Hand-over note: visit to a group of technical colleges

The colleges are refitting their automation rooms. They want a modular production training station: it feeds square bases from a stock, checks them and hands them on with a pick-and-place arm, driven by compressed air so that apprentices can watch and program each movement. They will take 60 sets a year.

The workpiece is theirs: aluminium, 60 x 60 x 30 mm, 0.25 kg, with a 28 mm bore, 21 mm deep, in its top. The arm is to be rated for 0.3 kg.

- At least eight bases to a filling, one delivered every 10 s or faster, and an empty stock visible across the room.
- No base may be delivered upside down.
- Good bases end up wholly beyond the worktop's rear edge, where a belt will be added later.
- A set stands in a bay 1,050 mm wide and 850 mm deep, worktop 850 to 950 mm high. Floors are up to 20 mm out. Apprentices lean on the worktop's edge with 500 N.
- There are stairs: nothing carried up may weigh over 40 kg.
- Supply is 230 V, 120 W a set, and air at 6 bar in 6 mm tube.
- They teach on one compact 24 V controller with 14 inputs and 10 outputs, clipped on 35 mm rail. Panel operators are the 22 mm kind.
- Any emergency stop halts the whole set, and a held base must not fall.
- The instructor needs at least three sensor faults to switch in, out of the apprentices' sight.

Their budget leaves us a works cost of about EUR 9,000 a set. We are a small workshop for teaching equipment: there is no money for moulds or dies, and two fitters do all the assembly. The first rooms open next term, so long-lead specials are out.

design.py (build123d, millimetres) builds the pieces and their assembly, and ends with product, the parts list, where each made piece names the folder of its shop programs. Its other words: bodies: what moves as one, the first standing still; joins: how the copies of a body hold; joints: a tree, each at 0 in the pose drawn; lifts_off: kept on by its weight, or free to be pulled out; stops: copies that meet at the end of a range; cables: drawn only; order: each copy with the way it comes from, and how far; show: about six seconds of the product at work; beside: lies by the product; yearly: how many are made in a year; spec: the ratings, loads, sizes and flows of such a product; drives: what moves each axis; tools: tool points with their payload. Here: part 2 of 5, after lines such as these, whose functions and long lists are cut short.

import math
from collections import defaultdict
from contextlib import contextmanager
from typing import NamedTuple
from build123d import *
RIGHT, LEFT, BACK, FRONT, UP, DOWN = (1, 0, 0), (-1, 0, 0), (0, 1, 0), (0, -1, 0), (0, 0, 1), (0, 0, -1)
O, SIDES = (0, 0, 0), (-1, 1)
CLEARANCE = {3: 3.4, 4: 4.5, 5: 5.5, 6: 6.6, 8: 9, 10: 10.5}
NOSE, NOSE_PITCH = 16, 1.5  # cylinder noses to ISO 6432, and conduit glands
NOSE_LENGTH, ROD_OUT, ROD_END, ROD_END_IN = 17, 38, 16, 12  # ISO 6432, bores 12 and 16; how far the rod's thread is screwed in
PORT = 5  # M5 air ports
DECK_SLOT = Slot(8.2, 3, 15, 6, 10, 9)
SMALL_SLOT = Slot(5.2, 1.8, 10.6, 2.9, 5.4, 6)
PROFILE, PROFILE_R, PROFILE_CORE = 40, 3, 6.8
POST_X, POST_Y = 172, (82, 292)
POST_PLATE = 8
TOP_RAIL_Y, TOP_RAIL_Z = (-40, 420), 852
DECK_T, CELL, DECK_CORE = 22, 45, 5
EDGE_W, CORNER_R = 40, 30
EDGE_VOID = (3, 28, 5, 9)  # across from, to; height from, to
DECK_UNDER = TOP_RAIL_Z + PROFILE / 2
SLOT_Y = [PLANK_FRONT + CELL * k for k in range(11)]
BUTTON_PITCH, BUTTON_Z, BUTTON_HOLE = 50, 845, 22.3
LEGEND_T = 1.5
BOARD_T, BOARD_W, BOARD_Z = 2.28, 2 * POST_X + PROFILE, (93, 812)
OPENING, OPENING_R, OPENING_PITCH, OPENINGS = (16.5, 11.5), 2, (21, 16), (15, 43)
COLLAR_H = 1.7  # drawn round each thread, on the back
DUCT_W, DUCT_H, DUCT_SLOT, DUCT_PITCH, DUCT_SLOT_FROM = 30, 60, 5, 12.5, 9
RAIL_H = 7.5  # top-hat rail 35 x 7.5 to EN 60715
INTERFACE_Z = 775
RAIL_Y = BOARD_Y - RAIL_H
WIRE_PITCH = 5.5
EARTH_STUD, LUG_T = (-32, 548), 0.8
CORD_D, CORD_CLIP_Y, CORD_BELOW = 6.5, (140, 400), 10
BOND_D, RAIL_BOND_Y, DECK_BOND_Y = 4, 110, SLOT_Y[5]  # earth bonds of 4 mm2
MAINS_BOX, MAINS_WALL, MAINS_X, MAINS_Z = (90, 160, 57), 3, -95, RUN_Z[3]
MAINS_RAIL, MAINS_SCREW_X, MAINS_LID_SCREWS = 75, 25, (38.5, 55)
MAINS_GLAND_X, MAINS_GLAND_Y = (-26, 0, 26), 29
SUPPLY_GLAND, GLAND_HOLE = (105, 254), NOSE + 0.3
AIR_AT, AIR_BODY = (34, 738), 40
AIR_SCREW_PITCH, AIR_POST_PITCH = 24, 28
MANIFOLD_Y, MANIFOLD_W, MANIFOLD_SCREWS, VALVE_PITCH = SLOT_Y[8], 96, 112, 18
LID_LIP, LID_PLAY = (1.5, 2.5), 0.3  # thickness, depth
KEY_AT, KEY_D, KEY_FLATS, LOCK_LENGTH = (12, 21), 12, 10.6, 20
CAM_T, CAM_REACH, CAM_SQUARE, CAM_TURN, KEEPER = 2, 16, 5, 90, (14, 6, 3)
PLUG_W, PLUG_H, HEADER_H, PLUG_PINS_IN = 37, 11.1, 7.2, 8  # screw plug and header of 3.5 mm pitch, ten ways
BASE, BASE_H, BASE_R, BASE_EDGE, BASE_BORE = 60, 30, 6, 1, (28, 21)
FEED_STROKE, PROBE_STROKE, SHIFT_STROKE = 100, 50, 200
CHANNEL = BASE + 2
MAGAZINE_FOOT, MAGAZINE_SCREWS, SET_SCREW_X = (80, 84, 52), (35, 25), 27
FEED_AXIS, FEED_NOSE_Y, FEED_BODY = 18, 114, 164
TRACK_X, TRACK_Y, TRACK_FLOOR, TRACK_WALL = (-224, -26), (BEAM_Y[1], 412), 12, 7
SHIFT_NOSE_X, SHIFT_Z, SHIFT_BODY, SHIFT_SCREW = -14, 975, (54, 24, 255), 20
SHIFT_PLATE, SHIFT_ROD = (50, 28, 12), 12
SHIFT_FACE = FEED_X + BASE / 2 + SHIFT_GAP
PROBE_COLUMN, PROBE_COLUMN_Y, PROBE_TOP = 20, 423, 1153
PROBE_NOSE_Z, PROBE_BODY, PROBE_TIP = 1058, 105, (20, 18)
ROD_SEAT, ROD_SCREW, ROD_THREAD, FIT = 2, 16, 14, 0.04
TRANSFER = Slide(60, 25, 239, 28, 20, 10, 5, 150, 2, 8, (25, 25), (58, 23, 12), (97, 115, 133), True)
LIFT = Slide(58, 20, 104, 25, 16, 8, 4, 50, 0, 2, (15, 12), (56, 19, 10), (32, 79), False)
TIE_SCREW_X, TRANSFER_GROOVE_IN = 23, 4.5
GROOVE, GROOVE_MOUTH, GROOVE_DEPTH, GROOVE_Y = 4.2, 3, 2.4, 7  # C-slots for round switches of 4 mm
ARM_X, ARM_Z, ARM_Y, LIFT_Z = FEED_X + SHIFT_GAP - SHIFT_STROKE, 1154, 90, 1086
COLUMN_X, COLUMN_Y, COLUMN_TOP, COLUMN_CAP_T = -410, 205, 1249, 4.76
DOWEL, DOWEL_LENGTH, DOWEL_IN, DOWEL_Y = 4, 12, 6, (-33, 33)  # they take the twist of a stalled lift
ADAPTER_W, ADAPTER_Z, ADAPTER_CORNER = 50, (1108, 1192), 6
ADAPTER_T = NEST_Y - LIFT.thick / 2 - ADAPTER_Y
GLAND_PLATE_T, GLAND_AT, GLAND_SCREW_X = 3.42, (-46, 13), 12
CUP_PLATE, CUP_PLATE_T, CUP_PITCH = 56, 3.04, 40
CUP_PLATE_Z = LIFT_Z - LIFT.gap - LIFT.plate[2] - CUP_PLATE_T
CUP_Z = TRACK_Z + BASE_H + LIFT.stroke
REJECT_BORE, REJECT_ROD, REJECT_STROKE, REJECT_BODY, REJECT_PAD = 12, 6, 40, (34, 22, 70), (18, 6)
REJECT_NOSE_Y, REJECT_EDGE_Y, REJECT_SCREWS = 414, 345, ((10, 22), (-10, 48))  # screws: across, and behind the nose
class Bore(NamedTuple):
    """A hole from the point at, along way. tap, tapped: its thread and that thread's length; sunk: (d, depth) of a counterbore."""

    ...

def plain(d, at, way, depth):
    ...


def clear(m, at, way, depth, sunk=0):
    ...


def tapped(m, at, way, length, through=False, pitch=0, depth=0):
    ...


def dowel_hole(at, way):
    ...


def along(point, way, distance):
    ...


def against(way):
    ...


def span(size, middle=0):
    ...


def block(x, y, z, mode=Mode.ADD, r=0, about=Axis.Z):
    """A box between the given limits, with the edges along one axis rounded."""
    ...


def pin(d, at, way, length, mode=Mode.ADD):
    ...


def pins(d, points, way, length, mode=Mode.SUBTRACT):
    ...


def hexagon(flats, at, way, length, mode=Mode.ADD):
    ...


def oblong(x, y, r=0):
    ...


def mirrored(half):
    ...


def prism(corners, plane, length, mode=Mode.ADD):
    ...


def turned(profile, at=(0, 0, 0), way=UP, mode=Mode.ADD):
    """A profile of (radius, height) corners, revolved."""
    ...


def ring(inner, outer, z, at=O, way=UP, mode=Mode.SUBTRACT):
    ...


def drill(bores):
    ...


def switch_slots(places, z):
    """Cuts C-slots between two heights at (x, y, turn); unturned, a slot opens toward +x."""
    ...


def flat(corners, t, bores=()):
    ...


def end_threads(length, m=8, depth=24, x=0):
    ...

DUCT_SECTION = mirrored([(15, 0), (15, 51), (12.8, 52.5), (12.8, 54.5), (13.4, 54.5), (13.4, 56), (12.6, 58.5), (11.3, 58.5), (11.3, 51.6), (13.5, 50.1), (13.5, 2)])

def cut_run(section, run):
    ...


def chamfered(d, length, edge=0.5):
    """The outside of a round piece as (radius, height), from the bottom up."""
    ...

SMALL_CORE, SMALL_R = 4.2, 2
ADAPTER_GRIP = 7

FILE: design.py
ADAPTER_OUTLINE = mirrored([(ADAPTER_W / 2 - ADAPTER_CORNER, ADAPTER_Z[0] - ARM_Z), (ADAPTER_W / 2, ADAPTER_Z[0] - ARM_Z + ADAPTER_CORNER), (ADAPTER_W / 2, ADAPTER_Z[1] - ARM_Z - ADAPTER_CORNER), (ADAPTER_W / 2 - ADAPTER_CORNER, ADAPTER_Z[1] - ARM_Z)])
ADAPTER_HOLES = [clear(4, (0, side * TIE_SCREW_X, ADAPTER_T), DOWN, ADAPTER_T, ADAPTER_T - ADAPTER_GRIP) for side in SIDES] + [tapped(4, (0, LIFT_Z + z - ARM_Z, ADAPTER_T), DOWN, ADAPTER_T, True) for z in LIFT.mounts]
ADAPTER_TOP_HOLES = [tapped(4, (side * GLAND_SCREW_X, ADAPTER_Z[1] - ARM_Z, ADAPTER_T / 2), FRONT, 11) for side in SIDES]


def make_adapter():
    return flat(ADAPTER_OUTLINE, ADAPTER_T, ADAPTER_HOLES + ADAPTER_TOP_HOLES)


GLAND_PLATE_OUTLINE = [(GLAND_AT[0] - 15, -2, 8), (GLAND_SCREW_X + 8, -2, 3), (GLAND_SCREW_X + 8, ADAPTER_T, 3), (GLAND_AT[0] + 26, ADAPTER_T, 4), (GLAND_AT[0] + 12, GLAND_AT[1] + 15, 8), (GLAND_AT[0] - 15, GLAND_AT[1] + 15, 8)]
GLAND_PLATE_HOLES = [clear(4, (side * GLAND_SCREW_X, ADAPTER_T / 2, 0), UP, GLAND_PLATE_T) for side in SIDES] + [plain(GLAND_HOLE, (*GLAND_AT, 0), UP, GLAND_PLATE_T)]


def make_gland_plate():
    return flat(GLAND_PLATE_OUTLINE, GLAND_PLATE_T, GLAND_PLATE_HOLES)


CUPS = [(i * CUP_PITCH / 2, j * CUP_PITCH / 2) for i in SIDES for j in SIDES]
CUP_PLATE_OUTLINE = oblong(span(CUP_PLATE + 4), span(CUP_PLATE), 3)
CUP_PLATE_HOLES = [clear(6, (x, y, 0), UP, CUP_PLATE_T) for x, y in CUPS] + [clear(4, (side * TIE_SCREW_X, 0, 0), UP, CUP_PLATE_T) for side in SIDES]


def make_cup_plate():
    return flat(CUP_PLATE_OUTLINE, CUP_PLATE_T, CUP_PLATE_HOLES)


# ---------------------------------------------------------------- bought: fasteners and profile fittings

CAP_HEADS = {4: (7, 4, 3), 5: (8.5, 5, 4), 6: (10, 6, 5)}  # across, high, key
BUTTON_HEADS = {3: (5.7, 1.65, 2), 4: (7.6, 2.2, 2.5), 5: (9.5, 2.75, 3), 8: (14, 4.4, 5)}
NUTS = {"ISO4032 M4": (4, 7, 3.2), "ISO4032 M10": (10, 16, 8.4), "ISO4035 M6": (6, 10, 3), "ISO4035 M16x1.5": (16, 24, 8), "gland M16x1.5": (16, 20, 5)}


def shank(m, length):
    return [(0, -length), (m / 2 - 0.1 * m, -length), (m / 2, 0.1 * m - length), (m / 2, 0)]


def make_cap_screw(m, length):
    d, h, key = CAP_HEADS[m]
    with BuildPart() as p:
        turned([*shank(m, length), (d / 2, 0), (d / 2, 0.9 * h), (0.45 * d, h), (0, h)])
        hexagon(key, (0, 0, h), DOWN, 0.55 * h, Mode.SUBTRACT)
    return p.part


def make_button_screw(m, length):
    d, h, key = BUTTON_HEADS[m]
    with BuildPart() as p:
        turned([*shank(m, length), (d / 2, 0), (d / 2, 0.15 * h), (0.45 * d, 0.4 * h), (0.62 * key, h), (0, h)])
        hexagon(key, (0, 0, h), DOWN, 0.6 * h, Mode.SUBTRACT)
    return p.part


def make_set_screw(m, length):
    with BuildPart() as p:
        turned([*shank(m, length), (0, 0)])
        hexagon(m / 2, (0, 0, 0), DOWN, 2.3, Mode.SUBTRACT)
    return p.part


def make_tapping_screw(d, length):
    head = 0.83 * d
    with BuildPart() as p:
        turned([(0, -length), (0.1 * d, -length), (d / 2, 0.8 * d - length), (d / 2, 0), (0.95 * d, 0), (0.95 * d, 0.6 * head), (0.62 * d, head), (0, head)])
        block(span(d), span(d / 4), (0.4 * head, head), Mode.SUBTRACT)
        block(span(d / 4), span(d), (0.4 * head, head), Mode.SUBTRACT)
    return p.part


def make_dowel():
    with BuildPart() as p:
        turned([(0, 0), *chamfered(DOWEL, DOWEL_LENGTH, 0.4), (0, DOWEL_LENGTH)])
    return p.part


def make_nut(name):
    m, flats, h = NUTS[name]
    with BuildPart() as p:
        hexagon(flats, (0, 0, 0), UP, h)
        turned([(m / 2, 0), (flats / 2, 0), (0.6 * flats, 0.08 * flats), (0.6 * flats, h - 0.08 * flats), (flats / 2, h), (m / 2, h)], mode=Mode.INTERSECT)
    return p.part


def washer(bore, outside, t):
    with BuildPart() as p:
        ring(bore / 2, outside / 2, (0, t), mode=Mode.ADD)
    return p.part


def sprung_ball(x, r, slot):
    with Locations((x, 0, r - slot.depth)):
        Sphere(r)


def make_t_nut(m, slot):
    """The profile's face is z = 0, and its slot runs along x. A spring bears on the slot's floor and keeps the nut where it is put:
    a sprung ball in the deck's slots, a leaf in the frame's deeper ones. Free, either stands 1 further out."""
    with BuildPart() as p:
        prism(mirrored([(3.9, -0.5), (3.9, -3), (6.5, -3), (6.5, -5.5), (4.5, -7.5)]), Plane.YZ.offset(-8), 16)
        pin(m, (0, 0, 0), DOWN, 8, Mode.SUBTRACT)
        if slot == DECK_SLOT:
            sprung_ball(5.5, 2, slot)
        else:
            prism([(6.6, -7), (7.1, -7), (11.2, 0.4 - slot.depth), (13, 0.4 - slot.depth), (13, -slot.depth), (11, -slot.depth)], Plane.XZ.offset(-2.5), 5)
    return p.part


def make_small_t_nut():
    with BuildPart() as p:
        prism(mirrored([(2.45, -0.3), (2.45, -1.8), (4.8, -1.8), (4.8, -2.9), (3, -4.8)]), Plane.YZ.offset(-5), 10)
        pin(4, (0, 0, 0), DOWN, 5, Mode.SUBTRACT)
        sprung_ball(3.5, 1.3, SMALL_SLOT)
    return p.part


def make_post_plate():
    return flat(oblong(span(PROFILE), span(PROFILE), PROFILE_R), POST_PLATE, [plain(8.4, (0, 0, 0), UP, POST_PLATE)])


TIGHT = 0.08  # the caps' pegs grip by crush ribs that stand 0.3 proud
LIP = 0.4  # of a grommet, behind its wall


def make_end_cap():
    with BuildPart() as p:
        block(span(PROFILE), span(PROFILE), (0, 4), r=PROFILE_R)
        chamfer(p.faces().sort_by(Axis.Z)[-1].edges(), 1.5)
        turned([*shank(PROFILE_CORE + TIGHT, 10), (0, 0)])
    return p.part


def make_probe_cap():
    with BuildPart() as p:
        block(span(PROBE_COLUMN), span(PROBE_COLUMN), (0, 2.5), r=SMALL_R)
        turned([*shank(SMALL_CORE + TIGHT, 8), (0, 0)])
    return p.part


def make_deck_corner():
    with BuildPart() as p:
        prism([(0, 0), (0, -EDGE_W), (EDGE_W, -EDGE_W, CORNER_R), (EDGE_W, 0)], Plane.XY.offset(-DECK_T / 2), DECK_T)
        for side in SIDES:
            block(EDGE_VOID[:2], (0, 12), (side * EDGE_VOID[2], side * EDGE_VOID[3]), r=1, about=Axis.Y)
    return p.part


FOOT_STUD, FOOT_HEX = (15, 116), 6


def make_foot_base():
    with BuildPart() as p:
        turned([(0, 0), (39, 0), (40, 1), (40, 5), (37, 7.5), (16, 13), (12, FOOT_STUD[0]), (0, FOOT_STUD[0])])
        pin(10, (0, 0, 8), UP, 10, Mode.SUBTRACT)
        pins(8.5, [(x, 0, 0) for x in (-27, 27)], UP, 15)
    return p.part


def make_foot_stud():
    with BuildPart() as p:
        turned([(0, 8), (5, 8), (5, FOOT_STUD[1] - 1), (4, FOOT_STUD[1]), (0, FOOT_STUD[1])])
        hexagon(14, (0, 0, FOOT_STUD[0]), UP, FOOT_HEX)
    return p.part


def make_bush(hole, length):
    r = hole / 2
    with BuildPart() as p:
        turned([(r - 1, -length - 1.5), (r - 0.3, -length - 1.5), (r + LIP, -length), (r, -length), (r, 0), (r + 2, 0), (r + 2, 1.5), (r, 1.5), (r - 1, 0.5)])
    return p.part


def make_board_bush():
    with BuildPart() as p:
        block(span(OPENING[0]), span(OPENING[1]), (-BOARD_T, 0), r=OPENING_R)
        block(span(OPENING[0] + 3), span(OPENING[1] + 3), (0, 1), r=OPENING_R + 1.5)
        block(span(OPENING[0] + 2 * LIP), span(OPENING[1] + 2 * LIP), (-BOARD_T - 1, -BOARD_T), r=OPENING_R + LIP)
        block(span(OPENING[0] - 2), span(OPENING[1] - 2), (-BOARD_T - 1, 1), Mode.SUBTRACT, OPENING_R - 1)
    return p.part


def make_cord_clip():
    """It lies on z = 0; the cord runs along x, beside the screw."""
    centre = (-6, -CORD_BELOW, CORD_D / 2 + 1)
    with BuildPart() as p:
        block(span(12), (-CORD_BELOW, 6), (0, 2))
        pin(CORD_D + 2, centre, RIGHT, 12)
        pin(CORD_D - 0.3, centre, RIGHT, 12, Mode.SUBTRACT)
        pin(CLEARANCE[4], O, UP, 2, Mode.SUBTRACT)
    return p.part


LUG_BARREL, LUG_REACH = 6, 17


def make_lug(m):
    """It lies on z = 0; the wire leaves toward -y."""
    with BuildPart() as p:
        pin(2 * m, O, UP, LUG_T)
        block(span(4), (-LUG_REACH, 0), (0, LUG_T))
        pin(LUG_BARREL, (0, -LUG_REACH, LUG_BARREL / 2), BACK, 9)
        pin(m + 0.3, O, UP, LUG_T, Mode.SUBTRACT)
        pin(BOND_D + 0.2, (0, -LUG_REACH, LUG_BARREL / 2), BACK, 8, Mode.SUBTRACT)
    return p.part


GLAND_THREAD, GLAND_H = 8, 25


def make_cable_gland():
    with BuildPart() as p:
        turned([(0, -GLAND_THREAD), (NOSE / 2, -GLAND_THREAD), (NOSE / 2, 0), (7.6, 0), (7.6, 5.5), (10.6, 5.5), (10.6, 19), (10, 20.2), (7.6, GLAND_H), (0, GLAND_H)])
        hexagon(19, O, UP, 3.5)
        pin(CORD_D + 0.5, (0, 0, GLAND_H), DOWN, GLAND_H + GLAND_THREAD, Mode.SUBTRACT)
    return p.part


# ---------------------------------------------------------------- bought: duct, rail and what clips on it


def duct_slots(run):
    """Slots lie evenly about the middle."""
    count = int(run.length / 2 / DUCT_PITCH - 0.6)
    return [DUCT_PITCH * k for k in range(-count, count + 1)]


def make_duct(run):
    with BuildPart() as p:
        cut_run(DUCT_SECTION, run)
        slots = []
        for side in SIDES:
            short = [DUCT_W * (side > 0 and end in run.mitres) for end in SIDES]
            whole = [z for z in duct_slots(run) if -run.length / 2 + short[0] + 6 < z < run.length / 2 - short[1] - 6]
            slots += [Solid.make_box(6, DUCT_H, DUCT_SLOT, Plane((13 * side - 3, DUCT_SLOT_FROM, z - DUCT_SLOT / 2))) for z in whole]
        if run.gap:
            slots.append(Solid.make_box(6, DUCT_H, run.gap, Plane((-DUCT_W / 2 - 1, 2, run.length / 2 - run.gap))))
        add(slots + [Solid.make_cylinder(CLEARANCE[4] / 2, 2, Plane((x, 0, z), z_dir=BACK)) for x, z in run.screws], mode=Mode.SUBTRACT, clean=False)
    return p.part


def make_rail(length):
    """Its face is y = 0; it runs along x."""
    with BuildPart() as p:
        prism([(y, z) for z, y in mirrored([(13.5, RAIL_H), (13.5, 1), (17.5, 1), (17.5, 0), (12.5, 0), (12.5, RAIL_H - 1)])], Plane.YZ.offset(-length / 2), length)
        count = int(length / 2 / 12.5 - 0.6)
        pins(5.2, [(12.5 * k, 0, 0) for k in range(-count, count + 1)], BACK, RAIL_H)
    return p.part


def rail_clip(width, y=0):
    """Hooks that spring behind the rail's flanges."""
    for side in SIDES:
        prism([(y - 1, side * 19.2), (y - 1, side * 17.6), (y + 1, side * 17.6), (y + 1, side * 17), (y + 1.6, side * 17), (y + 4, side * 18.2), (y + 4, side * 19.2)], Plane.YZ.offset(-width / 2), width)


def side_view(half, width, x=0):
    """A device whose side is the same above and below the rail; half gives (height, depth) from the rail forward."""
    prism([(-depth, z) for z, depth in mirrored(half)], Plane.YZ.offset(x - width / 2), width)


def ways(count, middle=0):
    return [middle + WIRE_PITCH * (k - (count - 1) / 2) for k in range(count)]


def entries(xs, y, z, way):
    pins(3, [(x, y, z) for x in xs], way, 6)


def network_socket(at, way, x_dir):
    add(Plane(at, x_dir, way) * Solid.make_box(11.7, 8, 12, Plane((-5.85, -4, -12))), mode=Mode.SUBTRACT)


PLC, PLC_X, PLC_ENTRY = (110, 100, 75), 14, 57
INPUTS, OUTPUTS = 14, 4
PLC_POWER, PLC_INPUTS, PLC_OUTPUTS, PLC_LAN = -INPUTS * WIRE_PITCH / 2, 2 * WIRE_PITCH, 22, -38


def make_controller():
    w, h, d = PLC
    with BuildPart() as p:
        side_view([(h / 2, 0), (h / 2, d - 28), (h / 2 - 4, d - 2), (h / 2 - 6, d)], w)
        rail_clip(w - 20)
        for side in SIDES:
            block(span(w - 8), (-PLC_ENTRY - 9, -PLC_ENTRY + 7), (side * (h / 2 - 8), side * h), Mode.SUBTRACT)
            block(span(w), (-d, 1 - d), span(1.6, side * 11), Mode.SUBTRACT)
            add([Solid.make_box(3, 30, 4, Plane((7 * k - 1.5, -42, side * h / 2 - 2))) for k in range(-6, 7)], mode=Mode.SUBTRACT)
        for x in (-41, -3):
            block(span(0.8, x), (-d, 0.8 - d), span(22), Mode.SUBTRACT)
        block((w / 2 - 0.8, w / 2), (-62, -45), span(36), Mode.SUBTRACT)
        entries(ways(4, PLC_POWER) + ways(INPUTS, PLC_INPUTS), -PLC_ENTRY, h / 2 - 8, DOWN)
        entries(ways(OUTPUTS + 2, PLC_OUTPUTS), -PLC_ENTRY, 8 - h / 2, UP)
        network_socket((PLC_LAN, -PLC_ENTRY, 8 - h / 2), DOWN, RIGHT)
    return p.part


SUPPLY, SUPPLY_X, SUPPLY_ENTRY = (32, 90, 90), 94, 80


def make_supply():
    w, h, d = SUPPLY
    with BuildPart() as p:
        side_view([(h / 2, 0), (h / 2, d - 4), (h / 2 - 14, d - 2), (h / 2 - 16, d)], w)
        rail_clip(w - 6)
        for side in SIDES:
            entries(ways(4), -SUPPLY_ENTRY, side * h / 2, (0, 0, -side))
            pins(3.5, [(x, -d, side * (h / 2 - 8)) for x in ways(4)], BACK, 5)
            add([Solid.make_box(w - 10, 3, 4, Plane((5 - w / 2, -66 + 7 * k, side * h / 2 - 2))) for k in range(8)], mode=Mode.SUBTRACT)
        pins(5, [(7, -d, 12), (-7, -d, 12)], BACK, 1.5)
    return p.part


SWITCH, SWITCH_X, SWITCH_Z, SWITCH_FRONT = (30, 115, 70), 85, -25, 80
SWITCH_PORTS = (20, -8, -23, -38)


def make_network_switch():
    w, h, d = SWITCH
    with BuildPart() as p:
        block(span(w), (-SWITCH_FRONT, d - SWITCH_FRONT), span(h, SWITCH_Z), r=1.5, about=Axis.Y)
        block(span(w - 6), (d - SWITCH_FRONT, 0), span(44))
        rail_clip(w - 6)
        for z in SWITCH_PORTS:
            network_socket((-2, -SWITCH_FRONT, SWITCH_Z + z), FRONT, UP)
        pins(2.5, [(x, -SWITCH_FRONT, SWITCH_Z + 42) for x in (-7, 0, 7)] + [(x, -SWITCH_FRONT, SWITCH_Z + z) for x in (-11, 11) for z in (-53, 53)], BACK, 1)
        entries(ways(3), -25, SWITCH_Z + h / 2, DOWN)
    return p.part


def make_network_plug():
    with BuildPart() as p:
        block(span(11.7), span(8), (-12, 6))
        block(span(13), span(10), (6, 18), r=2)
        turned([(0, 18), (4.8, 18), (3.4, 32), (0, 32)])
        pin(5.2, (0, 0, 24), UP, 8, Mode.SUBTRACT)
    return p.part


STRIP_WAYS, STRIP_X, EARTH_X, TERMINAL_ENTRY = 8, (-90, -45), -14, 28
TERMINAL = [(28, 0), (28, 31), (17, 37), (3, 37), (3, 33)]


def make_terminals(count):
    w = count * WIRE_PITCH
    with BuildPart() as p:
        side_view(TERMINAL, w)
        rail_clip(w)
        add([Solid.make_box(0.5, 6, 60, Plane((x - 0.25, -38, -30))) for x in ways(count - 1)], mode=Mode.SUBTRACT)
        for side in SIDES:
            entries(ways(count), -TERMINAL_ENTRY, side * 28, (0, 0, -side))
            block(span(w), (-37, -33), span(4, side * 13), Mode.SUBTRACT)
    return p.part


def make_comb(height):
    """A row of plungers, or a bridge, in a strip of terminals."""
    with BuildPart() as p:
        block(span(STRIP_WAYS * WIRE_PITCH - 2), (-4.5, 0), span(height))
        add([Solid.make_box(0.8, 1.5, height, Plane((x - 0.4, -4.5, -height / 2))) for x in ways(STRIP_WAYS - 1)], mode=Mode.SUBTRACT)
    return p.part


def make_end_stop():
    with BuildPart() as p:
        side_view([(25, 0), (25, 18), (18, 22), (18, 33), (10, 33), (10, 29), (4, 29), (4, 35)], 9)
        rail_clip(9)
    return p.part


# Each block is one potential: +24 V, 0 V, and on the arm's station +24 V for the outputs. (x, wires)
FEED_BLOCKS, ARM_BLOCKS = ((-114, 3), (-42, 4)), ((-124, 3), (-66, 4), (-8, 2))
BLOCK_W, BLOCK_WAYS, BLOCK_ENTRY = 56, 10, 34


def block_ways(x, count):
    return [x + at for at in ways(BLOCK_WAYS)[1 : count + 1]]


def make_distribution_block():
    with BuildPart() as p:
        side_view([(23, 0), (23, 24), (17, 27), (17, 43), (8, 43), (6, 37)], BLOCK_W)
        rail_clip(BLOCK_W)
        pins(3, [(x, -43, side * 12) for x in ways(BLOCK_WAYS) for side in SIDES], BACK, 3)
        block(span(40), (-43, -37), span(9), r=1.5, about=Axis.Y)
        add([Solid.make_box(1, 4, 3, Plane((x - 0.5, -43, side * 15.5 - 1.5))) for x in ways(BLOCK_WAYS - 1) for side in SIDES], mode=Mode.SUBTRACT)
        for side in SIDES:
            entries(ways(BLOCK_WAYS), -BLOCK_ENTRY, side * 17, (0, 0, -side))
    return p.part


INTERFACE_X, INTERFACE_ENTRY, HEADER = 88, 48, (8, 12)
INTERFACE_WAYS = ways(20)


def make_interface():
    with BuildPart() as p:
        block(span(120), (-20, 0), span(46))
        for side in SIDES:
            block(span(4, side * 62), (-26, 0), span(48), r=3, about=Axis.X)
            pins(5, [(side * 64, -12, z) for z in (-16, 16)], (-side, 0, 0), 1.5)
        rail_clip(100)
        block(span(118), (-56, -20), (-22, -12))
        block(span(118), (-44, -20), (-12, -1))
        pins(3.2, [(x, y, z) for x in INTERFACE_WAYS for y, z in ((-56, -17), (-44, -6))], BACK, 2.5)
        entries(INTERFACE_WAYS, -INTERFACE_ENTRY, -22, UP)
        block(span(66, HEADER[0]), (-32, -20), span(10, HEADER[1]))
        for side in SIDES:
            prism([(HEADER[0] + side * x, *rest) for x, *rest in ((29, -32), (33, -32), (37, -43, 1), (34, -44, 1), (29, -38))], Plane.XY.offset(HEADER[1] - 3), 6)
        block(span(RIBBON_W + 4, HEADER[0]), (-32, -26), span(6, HEADER[1]), Mode.SUBTRACT)
    return p.part


RIBBON_W, RIBBON_RISE = 50, 846
RIBBON_X = INTERFACE_X + HEADER[0]

# The hub hangs under the deck. Its front takes the ribbon, six supply wires and a keyed plug for each lead
DECK_HUB, DECK_HUB_X, DECK_HUB_Y, DECK_HUB_SCREW = (246, 30, 32), 5, SLOT_Y[8], 129
HUB_FACE, HUB_ROWS, HUB_SUPPLY_X = DECK_HUB_Y - DECK_HUB[1] / 2, (849, 863), -96
HUB_SOCKETS = [(12 * k - 66, HUB_FACE, z) for z in HUB_ROWS for k in range(11)]
PLUG_NOSE, PLUG_LENGTH = (6.5, 8), 25


def make_ribbon():
    """From the interface's header, over the top of the plate, to the hub under the deck."""
    rise, run = RIBBON_RISE - INTERFACE_Z - HEADER[1], HUB_FACE - (RAIL_Y - 32)
    with BuildPart() as p:
        outer = [(0, -0.5), (-20, -0.5, 9), (-20, rise + 0.5, 9), (run, rise + 0.5)]
        inner = [(run, rise - 0.5), (-19, rise - 0.5, 8), (-19, 0.5, 8), (0, 0.5)]
        prism(outer + inner, Plane.YZ.offset(-RIBBON_W / 2), RIBBON_W)
        block(span(RIBBON_W + 4), (-6, 6), span(6))
        block(span(RIBBON_W + 4), (run - 6, run + 6), span(6, rise))
    return p.part


def keyed_nose(at, mode):
    """The nose of an M8 snap-in plug, or its socket, in a face that looks toward -y."""
    (x, y, z), (d, length) = at, PLUG_NOSE
    pin(d, at, BACK, length, mode)
    block(span(1.5, x), (y, y + length), (z, z + d / 2 + 1), mode)


def make_lead_plug():
    with BuildPart() as p:
        turned([(0, 0), (4.75, 0), (4.75, 15), (3.4, PLUG_LENGTH), (2.3, PLUG_LENGTH), (2.3, PLUG_LENGTH - 5), (0, PLUG_LENGTH - 5)], way=FRONT)
        keyed_nose(O, Mode.ADD)
    return p.part


def make_deck_hub():
    """It hangs from z = 0."""
    w, d, h = DECK_HUB
    with BuildPart() as p:
        block(span(2 * DECK_HUB_SCREW + 12), span(16), (-3, 0), r=3)
        block(span(w), span(d), (-h, 0), r=2)
        block(span(RIBBON_W + 4, RIBBON_X - DECK_HUB_X), (-d / 2, 6 - d / 2), span(6, RIBBON_RISE - DECK_UNDER), Mode.SUBTRACT)
        for x, _, z in HUB_SOCKETS:
            keyed_nose((x - DECK_HUB_X, -d / 2, z - DECK_UNDER), Mode.SUBTRACT)
        entries(ways(6, HUB_SUPPLY_X - DECK_HUB_X), -d / 2, HUB_ROWS[0] - DECK_UNDER, BACK)
        pins(CLEARANCE[4], [(side * DECK_HUB_SCREW, 0, 0) for side in SIDES], DOWN, 3)
    return p.part


BREAKER_X, MAINS_EARTH_X, RELAY_X = MAINS_X + 19, MAINS_X - 21, -10
BREAKER_W, BREAKER_H, BREAKER_NOSE, BREAKER_POLES, MAINS_ENTRY, LINK_ENTRY = 36, 84, 44, (-9, 9), 30, 50
MAINS_FLOOR = RAIL_H + MAINS_WALL
MAINS_RIM = MAINS_BOX[2] - MAINS_FLOOR
MAINS_BOSSES = [(i * MAINS_LID_SCREWS[0], j * MAINS_LID_SCREWS[1]) for i in SIDES for j in SIDES]


def make_mains_box():
    """The face of its rail is y = 0. It stands on four feet and on the collars of its two screws."""
    w, h, _ = MAINS_BOX
    with BuildPart() as p:
        block(span(w), (-MAINS_RIM, MAINS_FLOOR), span(h), r=5, about=Axis.Y)
        block(span(w - 2 * MAINS_WALL), (-MAINS_RIM, RAIL_H), span(h - 2 * MAINS_WALL), Mode.SUBTRACT, 2, Axis.Y)
        pins(8, [(x, -MAINS_RIM, z) for x, z in MAINS_BOSSES], BACK, MAINS_RIM + RAIL_H, Mode.ADD)
        pins(2.3, [(x, -MAINS_RIM, z) for x, z in MAINS_BOSSES], BACK, 12)
        pins(12, [(x, MAINS_FLOOR, z) for x, z in MAINS_BOSSES], BACK, COLLAR_H, Mode.ADD)
        pins(CLEARANCE[4], [(side * MAINS_SCREW_X, RAIL_H, 0) for side in SIDES], BACK, MAINS_WALL)
        pins(GLAND_HOLE, [(x, -MAINS_GLAND_Y, -h / 2) for x in MAINS_GLAND_X], UP, h)
    return p.part


def make_mains_lid():
    """Only the breaker's nose looks through it."""
    w, h, _ = MAINS_BOX
    y = (-MAINS_RIM - MAINS_WALL, -MAINS_RIM)
    with BuildPart() as p:
        block(span(w), y, span(h), r=5, about=Axis.Y)
        block(span(BREAKER_W + 0.6, MAINS_X - BREAKER_X), y, span(BREAKER_NOSE + 0.6), Mode.SUBTRACT)
        pins(3.3, [(x, -MAINS_RIM, z) for x, z in MAINS_BOSSES], FRONT, MAINS_WALL)
    return p.part


def make_breaker():
    with BuildPart() as p:
        side_view([(BREAKER_H / 2, 0), (BREAKER_H / 2, 44), (BREAKER_NOSE / 2, 46), (BREAKER_NOSE / 2, 66)], BREAKER_W)
        rail_clip(BREAKER_W)
        block(span(30), (-74, -66), (2, 10), r=1.5, about=Axis.X)
        pin(6, (9, -66, -13), FRONT, 1.5)
        for side in SIDES:
            pins(7, [(x, -MAINS_ENTRY, side * BREAKER_H / 2) for x in BREAKER_POLES], (0, 0, -side), 6)
    return p.part


def make_safety_relay():
    with BuildPart() as p:
        side_view([(49, 0), (49, 60), (38, 60), (38, 90), (28, 90), (28, 112)], 22.5)
        rail_clip(22.5)
        for side in SIDES:
            pins(5.5, [(x, -y, side * 49) for x in (-5.5, 5.5) for y in (MAINS_ENTRY, LINK_ENTRY)], (0, 0, -side), 6)
    return p.part


MARKER_LENGTH = 22


def make_markers(count):
    """Ferrules in their marker sleeves, side by side; the wires leave toward +z."""
    with BuildPart() as p:
        pins(3, [(x, 0, -6) for x in ways(count)], UP, 12, Mode.ADD)
        pins(4.8, [(x, 0, 6) for x in ways(count)], UP, MARKER_LENGTH - 6, Mode.ADD)
        block(span(WIRE_PITCH * (count - 1)), (1.4, 2.2), (7, MARKER_LENGTH - 1))
        pins(2.2, [(x, 0, -6) for x in ways(count)], UP, MARKER_LENGTH + 6)
    return p.part


def make_mains_plug():
    with BuildPart() as p:
        turned([(0, 0), (18, 0), (18, 22), (8, 38), (6, 52), (0, 52)])
        pins(4.8, [(x, 0, 0) for x in (-9.5, 9.5)], DOWN, 19, Mode.ADD)
    return p.part


# ---------------------------------------------------------------- bought: operators

BEZEL_H, BARREL, CONTACT_ENTRY = 11, (22, 1.5, 16), 12


def make_bezel():
    with BuildPart() as p:
        turned([(0, -BARREL[2]), (11, -BARREL[2]), (11, 0), (14.5, 0), (14.5, BEZEL_H - 2), (13.5, BEZEL_H), (12, BEZEL_H), (12, 4), (0, 4)])
    return p.part


def make_button_cap():
    with BuildPart() as p:
        turned([(0, 4), (12, 4), (12, BEZEL_H + 0.5), (11, BEZEL_H + 1.5), (9.5, BEZEL_H + 1.5), (8, BEZEL_H + 0.3), (0, BEZEL_H - 0.2)])
    return p.part


def make_selector_knob():
    with BuildPart() as p:
        turned([(0, 4), (12, 4), (12, BEZEL_H), (13, BEZEL_H), (13, BEZEL_H + 3), (11, BEZEL_H + 5), (0, BEZEL_H + 5)])
        prism([(-12, BEZEL_H + 4), (12, BEZEL_H + 4), (17, BEZEL_H + 17, 2), (-12, BEZEL_H + 14, 3)], Plane.YZ.offset(-3.5), 7)
    return p.part


def make_mushroom():
    with BuildPart() as p:
        turned([(0, 4), (12, 4), (12, 21), (14, 24), (20, 29), (20, 37, 3), (12, 40.5), (0, 41.5)])
        ring(10.5, 11.5, (40, 42))
    return p.part


def make_legend():
    with BuildPart() as p:
        block(span(31), (-15, 26), (0, LEGEND_T), r=1.5)
        block(span(28), (16, 25), (0, LEGEND_T + 0.8))
        pin(BUTTON_HOLE, (0, 0, 0), UP, LEGEND_T, Mode.SUBTRACT)
    return p.part


def make_contact_block():
    """Its collar screws on the operator's barrel from behind the panel"""
    with BuildPart() as p:
        pin(29, (0, 0, 0), UP, 14)
        block(span(30), span(38), (14, 44), r=2)
        pin(BARREL[0], (0, 0, 0), UP, 14, Mode.SUBTRACT)
        pins(5, [(0, side * CONTACT_ENTRY, 44) for side in SIDES], DOWN, 6)
    return p.part


LOCK_PLUG, CAM_Z = 8, -LOCK_LENGTH - LID_PLAY


def make_cam_lock():
    with BuildPart() as p:
        pin(KEY_D, O, DOWN, LOCK_LENGTH)
        block(span(KEY_FLATS), span(KEY_D), (-LOCK_LENGTH, 0), Mode.INTERSECT)
        turned([(0, 0), (8, 0), (8, 2), (6.5, 3.5), (0, 3.5)])
        turned([(0, -LOCK_LENGTH), (LOCK_PLUG / 2, -LOCK_LENGTH), (LOCK_PLUG / 2, 2), (5, 2), (5, 3.5), (0, 3.5)], mode=Mode.SUBTRACT)
    return p.part


def make_lock_plug():
    with BuildPart() as p:
        turned([(0, CAM_Z), ((LOCK_PLUG - FIT) / 2, CAM_Z), ((LOCK_PLUG - FIT) / 2, 2), (4.9, 2), (4.9, 3.5), (0, 3.5)])
        block(span(CAM_SQUARE), span(CAM_SQUARE), (CAM_Z - CAM_T + 0.2, CAM_Z))
        block(span(5), span(1.6), (-8, 4), Mode.SUBTRACT)
        pin(3, (0, 0, CAM_Z - CAM_T), UP, 8, Mode.SUBTRACT)
    return p.part


def make_lock_cam():
    with BuildPart() as p:
        with BuildSketch():
            SlotCenterPoint(((CAM_REACH - 5) / 2, 0), (0, 0), 10)
            Rectangle(CAM_SQUARE + FIT, CAM_SQUARE + FIT, 45, mode=Mode.SUBTRACT)
        extrude(amount=-CAM_T)
    return p.part


def make_key():
    with BuildPart() as p:
        block(span(5), span(1.6), (-8, 12))
        with BuildSketch(Plane.XZ), Locations((0, 20)):
            Ellipse(9, 11)
            with Locations((0, 5.5)):
                Circle(2.5, mode=Mode.SUBTRACT)
        extrude(amount=0.8, both=True)
    return p.part


def make_key_nut():
    with BuildPart() as p:
        hexagon(15, (0, 0, 0), UP, 3)
        pin(KEY_D, (0, 0, 0), UP, 3, Mode.SUBTRACT)
    return p.part


def make_fault_plug():
    with BuildPart() as p:
        block((-PLUG_PINS_IN, 0), span(PLUG_W), (0, HEADER_H))
        block((0, 18), span(PLUG_W - 2), (0, PLUG_H))
        pins(2.2, [(18, 3.5 * (k - 4.5), 3.5) for k in range(10)], LEFT, 4)
        pins(2.6, [(13, 3.5 * (k - 4.5), PLUG_H) for k in range(10)], DOWN, 3)
    return p.part


def make_fault_switch():
    """Four levers, one for each sensor line."""
    with BuildPart() as p:
        block(span(12), span(10), (0, 5))
        for x in (2.54 * (k - 1.5) for k in range(4)):
            block(span(1.5, x), span(4), (4, 5), Mode.SUBTRACT)
            block(span(1.1, x), (0.3, 1.8), (3.5, 5.4))
    return p.part


BEACON_D, BEACON_H, LENS_H = 28, 400, 17  # the lens stands above the magazine


def make_beacon():
    with BuildPart() as p:
        turned([(0, -7.5), (3, -7.5), (3, 0), (12, 0), (12, 4), (8, 6), (8, BEACON_H - 34), (BEACON_D / 2, BEACON_H - 28), (BEACON_D / 2, BEACON_H), (0, BEACON_H)])
    return p.part


def make_beacon_lens():
    with BuildPart() as p:
        r = BEACON_D / 2
        turned([(r - 1.5, 0), (r, 0), (r, LENS_H, 2), (0, LENS_H), (0, LENS_H - 1.5), (r - 1.5, LENS_H - 1.5)])
    return p.part


# ---------------------------------------------------------------- bought: air


def socket(d, at, way):
    """A push-in socket for tube of diameter d, whose mouth at the given point faces along way."""
    pin(d + 0.1, at, against(way), 7, Mode.SUBTRACT)


def make_regulator():
    """Filter-regulator about its ports' line; the gauge faces +x."""
    h = AIR_BODY / 2
    with BuildPart() as p:
        block(span(AIR_BODY), span(AIR_BODY), (-26, 23), r=3)
        block(span(24), span(AIR_BODY + 5), span(24), r=1.5, about=Axis.Y)
        block((h, h + 10), span(28), span(28, 3), r=2, about=Axis.X)
        turned([(11.5, 0), (11.5, 2), (2, 2), (2, 0)], (h + 10, 0, 3), LEFT, Mode.SUBTRACT)
        turned([(0, 23), (16, 23), (15, 28), (15, 30), (14.2, 30), (14.2, 31), (14.7, 31), (14, 39), (0, 39)])
        for side in SIDES:
            block((h - 6, h), (side * (h - 5), side * h), (-10, -1), Mode.SUBTRACT)
            block(span(0.6, h - 7), (side * (h - 0.5), side * h), (-26, 23), Mode.SUBTRACT)
        pins(6, [(i * 15, j * 15, 23) for i in SIDES for j in SIDES], DOWN, 1.5)
        turned([(0, -66), (6, -66), (7, -62), (7, -40), (16, -40), (16, -26), (0, -26)])
        drill([Bore((0, side * (h + 2.5), 0), (0, -side, 0), 10, 8) for side in SIDES] + [plain(5, (0, -h, 0), BACK, AIR_BODY)])
        pins(4, [(-h, side * AIR_SCREW_PITCH / 2, 12) for side in SIDES], RIGHT, 9)
    return p.part


def make_regulator_knob():
    with BuildPart() as p:
        turned([(0, 39), (14.5, 39), (14, 69), (12.5, 71), (0, 71)])
        pins(3, [(15 * math.cos(a), 15 * math.sin(a), 43) for a in (math.tau * k / 10 for k in range(10))], UP, 30)
    return p.part


def make_bowl():
    with BuildPart() as p:
        turned([(15, -40), (15, -80, 7), (4.5, -82), (4.5, -93), (0, -93), (0, -79), (13, -77.5, 5), (13, -40)])
    return p.part

def make_inlet_elbow():
    with BuildPart() as p:
        pin(10, (0, 0, -7), UP, 7)
        hexagon(12, (0, 0, 0), UP, 4)
        pin(10, (0, 0, 4), UP, 11)
        pin(11, (-6, 0, 10), RIGHT, 18)
        pin(14, (12, 0, 10), RIGHT, 12)
        pin(8, (24, 0, 10), RIGHT, 19)
        pin(4.5, (0, 0, -7), UP, 19, Mode.SUBTRACT)
        pin(4.5, (0, 0, 10), RIGHT, 43, Mode.SUBTRACT)
    return p.part


def make_hand_valve():
    with BuildPart() as p:
        block(span(18), (-12, 16), span(24), r=2)
        pin(14, (0, 0, -26), UP, 47)
        pin(8, (0, 0, 21), DOWN, 8, Mode.SUBTRACT)
        pin(4, (0, 0, -26), UP, 47, Mode.SUBTRACT)
        socket(6, (0, 0, -26), DOWN)
        pins(3.2, [(-9, 12, z) for z in (-8, 8)], RIGHT, 18)
        for side in SIDES:
            block((side * 7.5, side * 9), (-8, -1), span(17), Mode.SUBTRACT)
        ring(6, 7, (-24.5, -23.5))
    return p.part


def make_valve_knob():
    with BuildPart() as p:
        pin(17, (0, -12, 0), FRONT, 9)
        block(span(6), (-33, -20), span(17), r=1.5, about=Axis.X)
    return p.part


def make_fitting():
    with BuildPart() as p:
        pin(10, (0, 0, -7), UP, 7)
        hexagon(12, (0, 0, 0), UP, 10)
        pin(4, (0, 0, -7), UP, 17, Mode.SUBTRACT)
        socket(6, (0, 0, 10), UP)
    return p.part


def make_tee():
    """It lies on z = 0, with its run along y and its branch toward -x."""
    with BuildPart() as p:
        pin(12, (0, -20, 6), BACK, 40)
        pin(11.5, (0, 0, 6), LEFT, 18)
        block((0, 18), span(10), (0, 4))
        pin(CLEARANCE[4], (12, 0, 0), UP, 4, Mode.SUBTRACT)
        for at, way in (((0, -20, 6), FRONT), ((0, 20, 6), BACK), ((-18, 0, 6), LEFT)):
            socket(6, at, way)
            pin(4, at, against(way), 20, Mode.SUBTRACT)
    return p.part


# Air comes in at +x. It passes the vacuum valve's place, and reaches the three 5/2 valves only through the dump valve
VALVE_X, DUMP, VACUUM = [VALVE_PITCH * k for k in range(-2, 3)], 3, 4
VALVE_PORTS, MANIFOLD_H, VALVE_TOP = (-7, 7), 18, 44
MANIFOLD_INLET, COIL_SOCKET = (MANIFOLD_W / 2 + 10, -12, 11), (0, -46, MANIFOLD_H + 10)


def make_manifold():
    with BuildPart() as p:
        block(span(MANIFOLD_SCREWS + 12), span(40), (0, 5), r=2)
        block(span(MANIFOLD_W), span(40), (0, MANIFOLD_H))
        pin(12, MANIFOLD_INLET, LEFT, 10)
        pin(9, (-MANIFOLD_W / 2, *MANIFOLD_INLET[1:]), LEFT, 14)
        socket(6, MANIFOLD_INLET, RIGHT)
        pins(CLEARANCE[4], [(side * MANIFOLD_SCREWS / 2, 0, 0) for side in SIDES], UP, 5)
    return p.part


def make_valve(ports):
    with BuildPart() as p:
        block(span(15), span(40), (MANIFOLD_H, VALVE_TOP - 7), r=1)
        pins(10, [(0, y, VALVE_TOP - 7) for y in ports], UP, 7, Mode.ADD)
        pins(4.1, [(0, y, VALVE_TOP) for y in ports], DOWN, 7)
    return p.part


def make_dump_valve():
    """With its silencer, and the screw that sets how slowly the pressure comes back."""
    with BuildPart() as p:
        block(span(15), span(40), (MANIFOLD_H, VALVE_TOP - 3), r=1)
        pin(12, (0, 20, MANIFOLD_H + 11), BACK, 16)
        pin(5, (0, -8, VALVE_TOP - 3), UP, 3)
    return p.part


def make_blanking_plate():
    return flat(oblong(span(15), span(40), 1), 4)


def make_coil():
    with BuildPart() as p:
        block(span(15), (COIL_SOCKET[1], -20), (MANIFOLD_H, VALVE_TOP - 5), r=1.5, about=Axis.Y)
        keyed_nose(COIL_SOCKET, Mode.SUBTRACT)
    return p.part


FLOW_ARM = (20, 0, 9)


def make_flow_control():
    with BuildPart() as p:
        turned([(0, -3.5), (PORT / 2, -3.5), (PORT / 2, 0), (3.8, 0), (3.8, 3), (4.5, 3), (4.5, 14), (2, 14), (2, 19), (3.5, 19), (3.5, 23), (0, 23)])
        hexagon(7, (0, 0, 14), UP, 2.5)
        pin(8.5, (0, 0, FLOW_ARM[2]), RIGHT, FLOW_ARM[0])
        pin(2, (0, 0, -3.5), UP, 14, Mode.SUBTRACT)
        pin(2, (0, 0, FLOW_ARM[2]), RIGHT, FLOW_ARM[0], Mode.SUBTRACT)
        socket(4, FLOW_ARM, RIGHT)
    return p.part


class Round(NamedTuple):
    """A cylinder to ISO 6432. Its shoulder is z = 0, and the rod runs out toward +z."""

    bore: float
    stroke: float
    body: float

    @property
    def ports(self):
        return -8, 10 - self.body


FEED_CYLINDER = Round(16, FEED_STROKE, FEED_BODY)
PROBE_CYLINDER = Round(12, PROBE_STROKE, PROBE_BODY)
CAP_FLAT = 9


def make_barrel(c):
    r = c.bore / 2
    with BuildPart() as p:
        turned([(0, -c.body), (9, -c.body), (10, 1 - c.body), (10, 22 - c.body), (r + 0.8, 22 - c.body), (r + 0.8, -18), (10, -18), (10, 0), (NOSE / 2, 0), (NOSE / 2, NOSE_LENGTH), (0, NOSE_LENGTH)])
        turned([(0, 7 - c.body), (3, 7 - c.body), (3, 18 - c.body), (r, 18 - c.body), (r, -16), (4.2, -16), (4.2, -5), (3, -5), (3, NOSE_LENGTH), (0, NOSE_LENGTH)], mode=Mode.SUBTRACT)
        for side in SIDES:
            block((side * CAP_FLAT, side * 11), span(20), (-c.body, 0), Mode.SUBTRACT)
        drill([Bore((CAP_FLAT, 0, z), LEFT, 2, CAP_FLAT, tap=PORT, tapped=4) for z in c.ports])
    return p.part


def make_piston_rod(c):
    r, face = (c.bore - FIT) / 2, -16 - c.stroke
    with BuildPart() as p:
        turned([(0, 18 - c.body), (r, 18 - c.body), (r, face), (3 - FIT / 2, face), (3 - FIT / 2, ROD_OUT - ROD_END), (3, ROD_OUT - ROD_END), (3, ROD_OUT - 0.6), (2.4, ROD_OUT), (0, ROD_OUT)])
    return p.part


def make_band_switch(c):
    r = c.bore / 2 + 0.8
    with BuildPart() as p:
        pin(2 * r + 1.4, (0, 0, -3), UP, 6)
        block(span(7), (r - 1, r + 7), span(24), r=1.5)
        pin(2 * r, (0, 0, -12), UP, 24, Mode.SUBTRACT)
        block(span(2 * r - 0.8), (-2 * r, 0), span(6), Mode.SUBTRACT)
    return p.part


SHIFT_COVER, SHIFT_PORTS = 24, (-18, 18 - SHIFT_BODY[2])
SHIFT_TIP = SHIFT_NOSE_X - SHIFT_FACE - SHIFT_PLATE[2] + 1


def make_flat_cylinder():
    w, t, length = SHIFT_BODY
    with BuildPart() as p:
        block(span(w - 1), span(t - 1), (-length, 0), r=2)
        for z in (0, SHIFT_COVER - length):
            block(span(w), span(t), (z - SHIFT_COVER, z), r=1)
        switch_slots([((w - 1) / 2, side * GROOVE_Y, 0) for side in SIDES], (-length, -SHIFT_COVER))
        with BuildSketch(Plane.XY.offset(-SHIFT_COVER)):
            SlotOverall(38, 14)
        extrude(amount=2 * SHIFT_COVER - length, mode=Mode.SUBTRACT)
        pin(SHIFT_ROD, (0, 0, 0), DOWN, SHIFT_COVER, Mode.SUBTRACT)
        pins(5, [(side * SHIFT_SCREW, 0, z) for side in SIDES for z in (-12, -length)], UP, 12)
        drill([Bore((w / 2, 0, z), LEFT, 2, 14, tap=PORT, tapped=4) for z in SHIFT_PORTS])
        pins(2, [(14, 0, z) for z in (-SHIFT_COVER, SHIFT_PORTS[1] - 1)], UP, 7)
    return p.part


def make_flat_piston():
    rear, face = SHIFT_COVER - SHIFT_BODY[2], -SHIFT_COVER - SHIFT_STROKE
    with BuildPart() as p:
        with BuildSketch(Plane.XY.offset(rear)):
            SlotOverall(38 - FIT, 14 - FIT)
        extrude(amount=face - rear)
        pin(SHIFT_ROD - FIT, (0, 0, face), UP, SHIFT_TIP - face)
        pin(6, (0, 0, SHIFT_TIP), DOWN, 14, Mode.SUBTRACT)
    return p.part


REJECT_PORTS, REJECT_ROOM, REJECT_TIP = (-8, -64), (-60, -12), 3
REJECT_PISTON = REJECT_ROOM[1] - REJECT_ROOM[0] - REJECT_STROKE
REJECT_PORT_HOLES = [Bore((REJECT_BODY[0] / 2, 0, z), LEFT, 2, REJECT_BODY[0] / 2, tap=PORT, tapped=4) for z in REJECT_PORTS]


def make_reject_cylinder():
    """Its shoulder is z = 0, and the rod runs out toward +z."""
    w, t, length = REJECT_BODY
    with BuildPart() as p:
        block(span(w), span(t), (-length, 0), r=1)
        switch_slots([(w / 2, side * GROOVE_Y, 0) for side in SIDES], (-length, 0))
        pin(REJECT_ROD, O, DOWN, length - 4, Mode.SUBTRACT)
        ring(0, REJECT_ROD / 2 + 1, (REJECT_PORTS[1] - 2, REJECT_PORTS[0] + 2))
        ring(0, REJECT_BORE / 2, REJECT_ROOM)
        drill(REJECT_PORT_HOLES + [clear(4, (x, -t / 2, -y), BACK, t) for x, y in REJECT_SCREWS])
    return p.part


def make_reject_piston():
    with BuildPart() as p:
        pin(REJECT_BORE - FIT, (0, 0, REJECT_ROOM[0]), UP, REJECT_PISTON)
        pin(REJECT_ROD - FIT, (0, 0, REJECT_ROOM[0]), UP, REJECT_TIP - REJECT_ROOM[0])
        pin(3, (0, 0, REJECT_TIP), DOWN, 8, Mode.SUBTRACT)
    return p.part


def make_reject_pad():
    with BuildPart() as p:
        turned([*shank(3, 6), *chamfered(*REJECT_PAD, 1), (0, REJECT_PAD[1])])
    return p.part


def make_groove_switch():
    """The mouth of its C-slot is x = 0. A screw jacks it off the slot's floor, up against the lips."""
    middle = 0.15 - GROOVE_DEPTH
    with BuildPart() as p:
        pin(4, (middle, 0, -11), UP, 22)
        block((middle, 0), span(GROOVE_MOUTH - 0.4), span(22))
        turned([(0, 0), (1, 1), (0, 1)], (-GROOVE_DEPTH - GROOVE / 2, 0, 0), RIGHT)
        hexagon(1.5, O, LEFT, 1, Mode.SUBTRACT)
    return p.part


STOCK_SENSOR_IN, NEST_SENSOR_IN, SENSOR_OUT = (MAGAZINE_FOOT[0] - CHANNEL) / 2 - 0.5, TRACK_FLOOR - 0.5, 26


def make_sensor(reach):
    """Its lock nut stands on z = 0."""
    with BuildPart() as p:
        turned([(0, -reach), (4, -reach), (4, SENSOR_OUT - 4), (2.5, SENSOR_OUT), (0, SENSOR_OUT)])
        hexagon(13, (0, 0, 0), UP, 3)
    return p.part


STOP_BOLT_IN = 10


def slide_holes(s):
    """At each end one drilling joins the bores; it has a port on the narrow side and one on the wide side."""
    holes = [Bore(at, way, 2, depth, tap=PORT, tapped=5) for z in s.ports for at, way, depth in (((s.width / 2, 0, z), LEFT, (s.width + s.pitch) / 2), ((0, s.thick / 2, z), FRONT, s.thick / 2))]
    if not s.through:
        return holes + [clear(4, (0, s.thick / 2, z), FRONT, s.thick) for z in s.mounts]
    holes += [dowel_hole((0, -s.thick / 2, COLUMN_Y + y - ARM_Y), BACK) for y in DOWEL_Y]
    return holes + [tapped(4, (0, -s.thick / 2, z), BACK, 13) for z in s.mounts] + end_threads(s.length, 4, STOP_BOLT_IN + 4)


def slide_slots(s):
    """The first one holds the switches."""
    narrow = [(side * s.width / 2, -GROOVE_Y + 1, 90 - 90 * side) for side in SIDES]
    return [(-side * (s.width / 2 - TRANSFER_GROOVE_IN), s.thick / 2, 90) for side in SIDES if s.through] + narrow


def make_slide_body(s):
    with BuildPart() as p:
        block(span(s.width), span(s.thick), (0, s.length), r=1)
        switch_slots(slide_slots(s), (0, s.length))
        for x in span(s.pitch):
            pin(s.rod, (x, 0, 0), UP, s.length if s.through else s.ports[1], Mode.SUBTRACT)
            ring(0, s.rod / 2 + 1.5, (s.ports[0] - 2, s.ports[1] + 2), (x, 0, 0))
            ring(0, s.bore / 2, s.room, (x, 0, 0))
            # The covers lie behind circlips
            for z, way in ((0, UP), (s.length, DOWN)):
                ring(0, s.bore / 2, (0, 1.5), (x, 0, z), way)
                ring(0, s.bore / 2 - 2, (0, 2.5), (x, 0, z), way)
        drill(slide_holes(s))
    return p.part


def plate_faces(s):
    """(z, way out) of each plate's inner face. Rods with two ends stand out toward -z; others are drawn in."""
    return [(-s.gap - s.stroke, -1), (s.length + s.gap, 1)] if s.through else [(-s.gap, -1)]


def rod_holes(s):
    return [tapped(s.screw, (0, 0, z + way * ROD_SEAT), (0, 0, -way), ROD_THREAD) for z, way in plate_faces(s)]


def make_slide_rod(s):
    piston = span(s.piston, s.middles[not s.through])
    ends = [z + way * ROD_SEAT for z, way in plate_faces(s)] + [piston[1]]
    with BuildPart() as p:
        pin(s.rod - FIT, (0, 0, min(ends)), UP, max(ends) - min(ends))
        pin(s.bore - FIT, (0, 0, piston[0]), UP, s.piston)
        drill(rod_holes(s))
    return p.part


def tie_holes(s):
    holes = [tapped(4, (side * TIE_SCREW_X, 0, s.plate[2]), DOWN, s.plate[2], True) for side in SIDES]
    return holes + [tapped(3, (i * TIE_SCREW_X, j * s.plate[1] / 2, s.plate[2] / 2), (0, -j, 0), 5) for i in SIDES for j in SIDES if s.through]


def make_slide_plate(s):
    """The rods sit in the face at z = 0; the heads of their screws are sunk in the other."""
    w, d, t = s.plate
    with BuildPart() as p:
        block(span(w), span(d), (0, t), r=1)
        for x in span(s.pitch):
            pin(s.rod, (x, 0, 0), UP, ROD_SEAT, Mode.SUBTRACT)
            drill([clear(s.screw, (x, 0, t), DOWN, t, s.screw + 0.5)])
        drill(tie_holes(s) + [plain(5, (s.pitch / 2, -d / 2, t / 2), BACK, 2)] * s.through)
    return p.part


def make_stop_bolt():
    """It sets one end of the stroke: lock nut on z = 0, head, and a urethane pad."""
    with BuildPart() as p:
        turned([*shank(4, STOP_BOLT_IN), (2, TRANSFER.gap - 1.5), (3, TRANSFER.gap - 1.5), (3, TRANSFER.gap), (0, TRANSFER.gap)])
        hexagon(7, O, UP, 2.2)
        hexagon(7, (0, 0, TRANSFER.gap - 1.5), DOWN, 2.8)
    return p.part


HOLDER_TOP, CUP_H = 20, 8
HOLDER_TIP = CUP_Z + CUP_H - 4 - CUP_PLATE_Z - CUP_PLATE_T


def make_cup_holder():
    """Its hexagon stands on z = 0; the tube goes on toward +x."""
    with BuildPart() as p:
        turned([(0, HOLDER_TIP), (2, HOLDER_TIP), (2, HOLDER_TIP + 4), (3, HOLDER_TIP + 4), (3, HOLDER_TIP + 11), (2, HOLDER_TIP + 11), (2, -14), (3, -14), (3, 12), (2.2, 12), (2.2, HOLDER_TOP - 7), (3.5, HOLDER_TOP - 7), (3.5, HOLDER_TOP + 4), (0, HOLDER_TOP + 4)])
        hexagon(10, (0, 0, 0), UP, 3)
        pin(6, (-5, 0, HOLDER_TOP), RIGHT, 10)
        pin(4.1, (-5, 0, HOLDER_TOP), RIGHT, 10, Mode.SUBTRACT)
        pin(2, (0, 0, HOLDER_TIP), UP, HOLDER_TOP - HOLDER_TIP, Mode.SUBTRACT)
    return p.part


def make_cup():
    """As the vacuum pulls it onto a base. Free, its lip stands 1 lower, and so meets the base before the lift's stroke ends."""
    with BuildPart() as p:
        turned([(6.2, 0), (7, 0), (7, 0.6), (3.8, 3.5), (3.8, CUP_H), (2, CUP_H), (2, 2.6)])
    return p.part


CONDUIT_D, CONDUIT_GLAND_H = 21, 26


def make_conduit_gland():
    with BuildPart() as p:
        turned([(6, -12), (NOSE / 2, -12), (NOSE / 2, 0), (12.5, 0), (12.5, CONDUIT_GLAND_H - 2), (11.5, CONDUIT_GLAND_H), (CONDUIT_D / 2 + 0.1, CONDUIT_GLAND_H), (CONDUIT_D / 2 + 0.1, 8), (6, 8)])
        hexagon(25.5, (0, 0, 0), UP, 6)
        pin(12, (0, 0, 0), UP, 6, Mode.SUBTRACT)
        ring(11.7, 13, (8, 9))
        for side in SIDES:
            for z in (13, 18):
                block(span(9), (side * 11.2, side * 13), (z, z + 3), Mode.SUBTRACT)
                block((side * 11.2, side * 13), span(9), (z, z + 3), Mode.SUBTRACT)
    return p.part


def make_ejector():
    """In-line, along y, on a lug at z = 0, with a branch toward -x for the vacuum switch."""
    with BuildPart() as p:
        pin(12, (-14, -22, 7), BACK, 70)
        pin(9, (-14, 32, 7), LEFT, 16)
        block((-14, 6), span(12), (0, 4))
        pin(CLEARANCE[4], (0, 0, 0), UP, 4, Mode.SUBTRACT)
        pin(6, (-30, 32, 7), RIGHT, 7, Mode.SUBTRACT)
        socket(4, (-14, 48, 7), BACK)
        socket(4, (-14, -22, 7), FRONT)
    return p.part


def make_vacuum_switch():
    with BuildPart() as p:
        pin(6, (-23, 32, 7), LEFT, 14)
        block((-49, -37), (17, 46), span(10, 7), r=1.5)
    return p.part


def make_tube_plug():
    with BuildPart() as p:
        turned([(0, -4), (2.05, -4), (2.05, 3), (3, 3), (3, 9), (0, 9)])
    return p.part


# ---------------------------------------------------------------- the workpiece


def make_base():
    with BuildPart() as p:
        prism(oblong(span(BASE), span(BASE), BASE_R), Plane.XY, BASE_H)
        chamfer(p.faces().filter_by(Axis.Z).edges(), BASE_EDGE)
        pin(BASE_BORE[0], (0, 0, BASE_H), DOWN, BASE_BORE[1], Mode.SUBTRACT)
    return p.part


# ---------------------------------------------------------------- where each copy goes, in the order of assembly

PLACES, BODIES, JOINS, STEPS, CABLES = defaultdict(list), defaultdict(list), [], [[]], []


def spot(at, z=UP, x=None):
    return Location(Plane(at, x or (RIGHT if not z[0] else BACK), z))


def place(piece, places, body="frame"):
    names = []
    for where in places:
        PLACES[piece].append(where)
        names.append(f"{piece}-{len(PLACES[piece])}")
    BODIES[body] += names
    return names


def step(names, way, travel, **how):
    STEPS[-1].append({"put": names, **(how or {"from": way, "travel": travel})})
    return names


def put(piece, places, way=UP, travel=60, body="frame", **how):
    return step(place(piece, places, body), way, travel, **how)


def fix(piece, points, way, travel=60, body="frame"):
    """Screws, nuts and plugs, whose own z points the way that they come from."""
    return put(piece, [spot(p, way) for p in points], way, travel, body)


def t_nuts(piece, points, face, way, travel):
    """They are slid in while the slot's end is open, and their springs keep them at their places. Later ones roll in from the face."""
    return put(piece, [spot(p, face, way) for p in points], way, travel)


def join(how, firsts, seconds):
    JOINS.extend([a, b, how] for a, b in zip(firsts, seconds * len(firsts) if len(seconds) == 1 else seconds))


@contextmanager
def aside(name, way, travel):
    STEPS.append([])
    yield
    steps = STEPS.pop()
    STEPS[-1] += [{"group": name, "steps": steps}, {"put": ["@" + name], "from": way, "travel": travel}]


def copies(piece, shape):
    return [shape.moved(where) for where in PLACES[piece]]


RAIL_BOND = (POST_X - PROFILE / 2, RAIL_BOND_Y, TOP_RAIL_Z)
DECK_BOND = (MAINS_X + MAINS_GLAND_X[0], DECK_BOND_Y, DECK_UNDER)


def bond(at, face, x_dir):
    """An earth lug on a profile. The washer's teeth and the T-nut's ridges bite through the anodising"""
    for k, piece in enumerate(("Bond washer", "Bond lug", "Cap M6x10")):
        put(piece, [spot(along(at, face, k * LUG_T), face, x_dir)], face, 30)
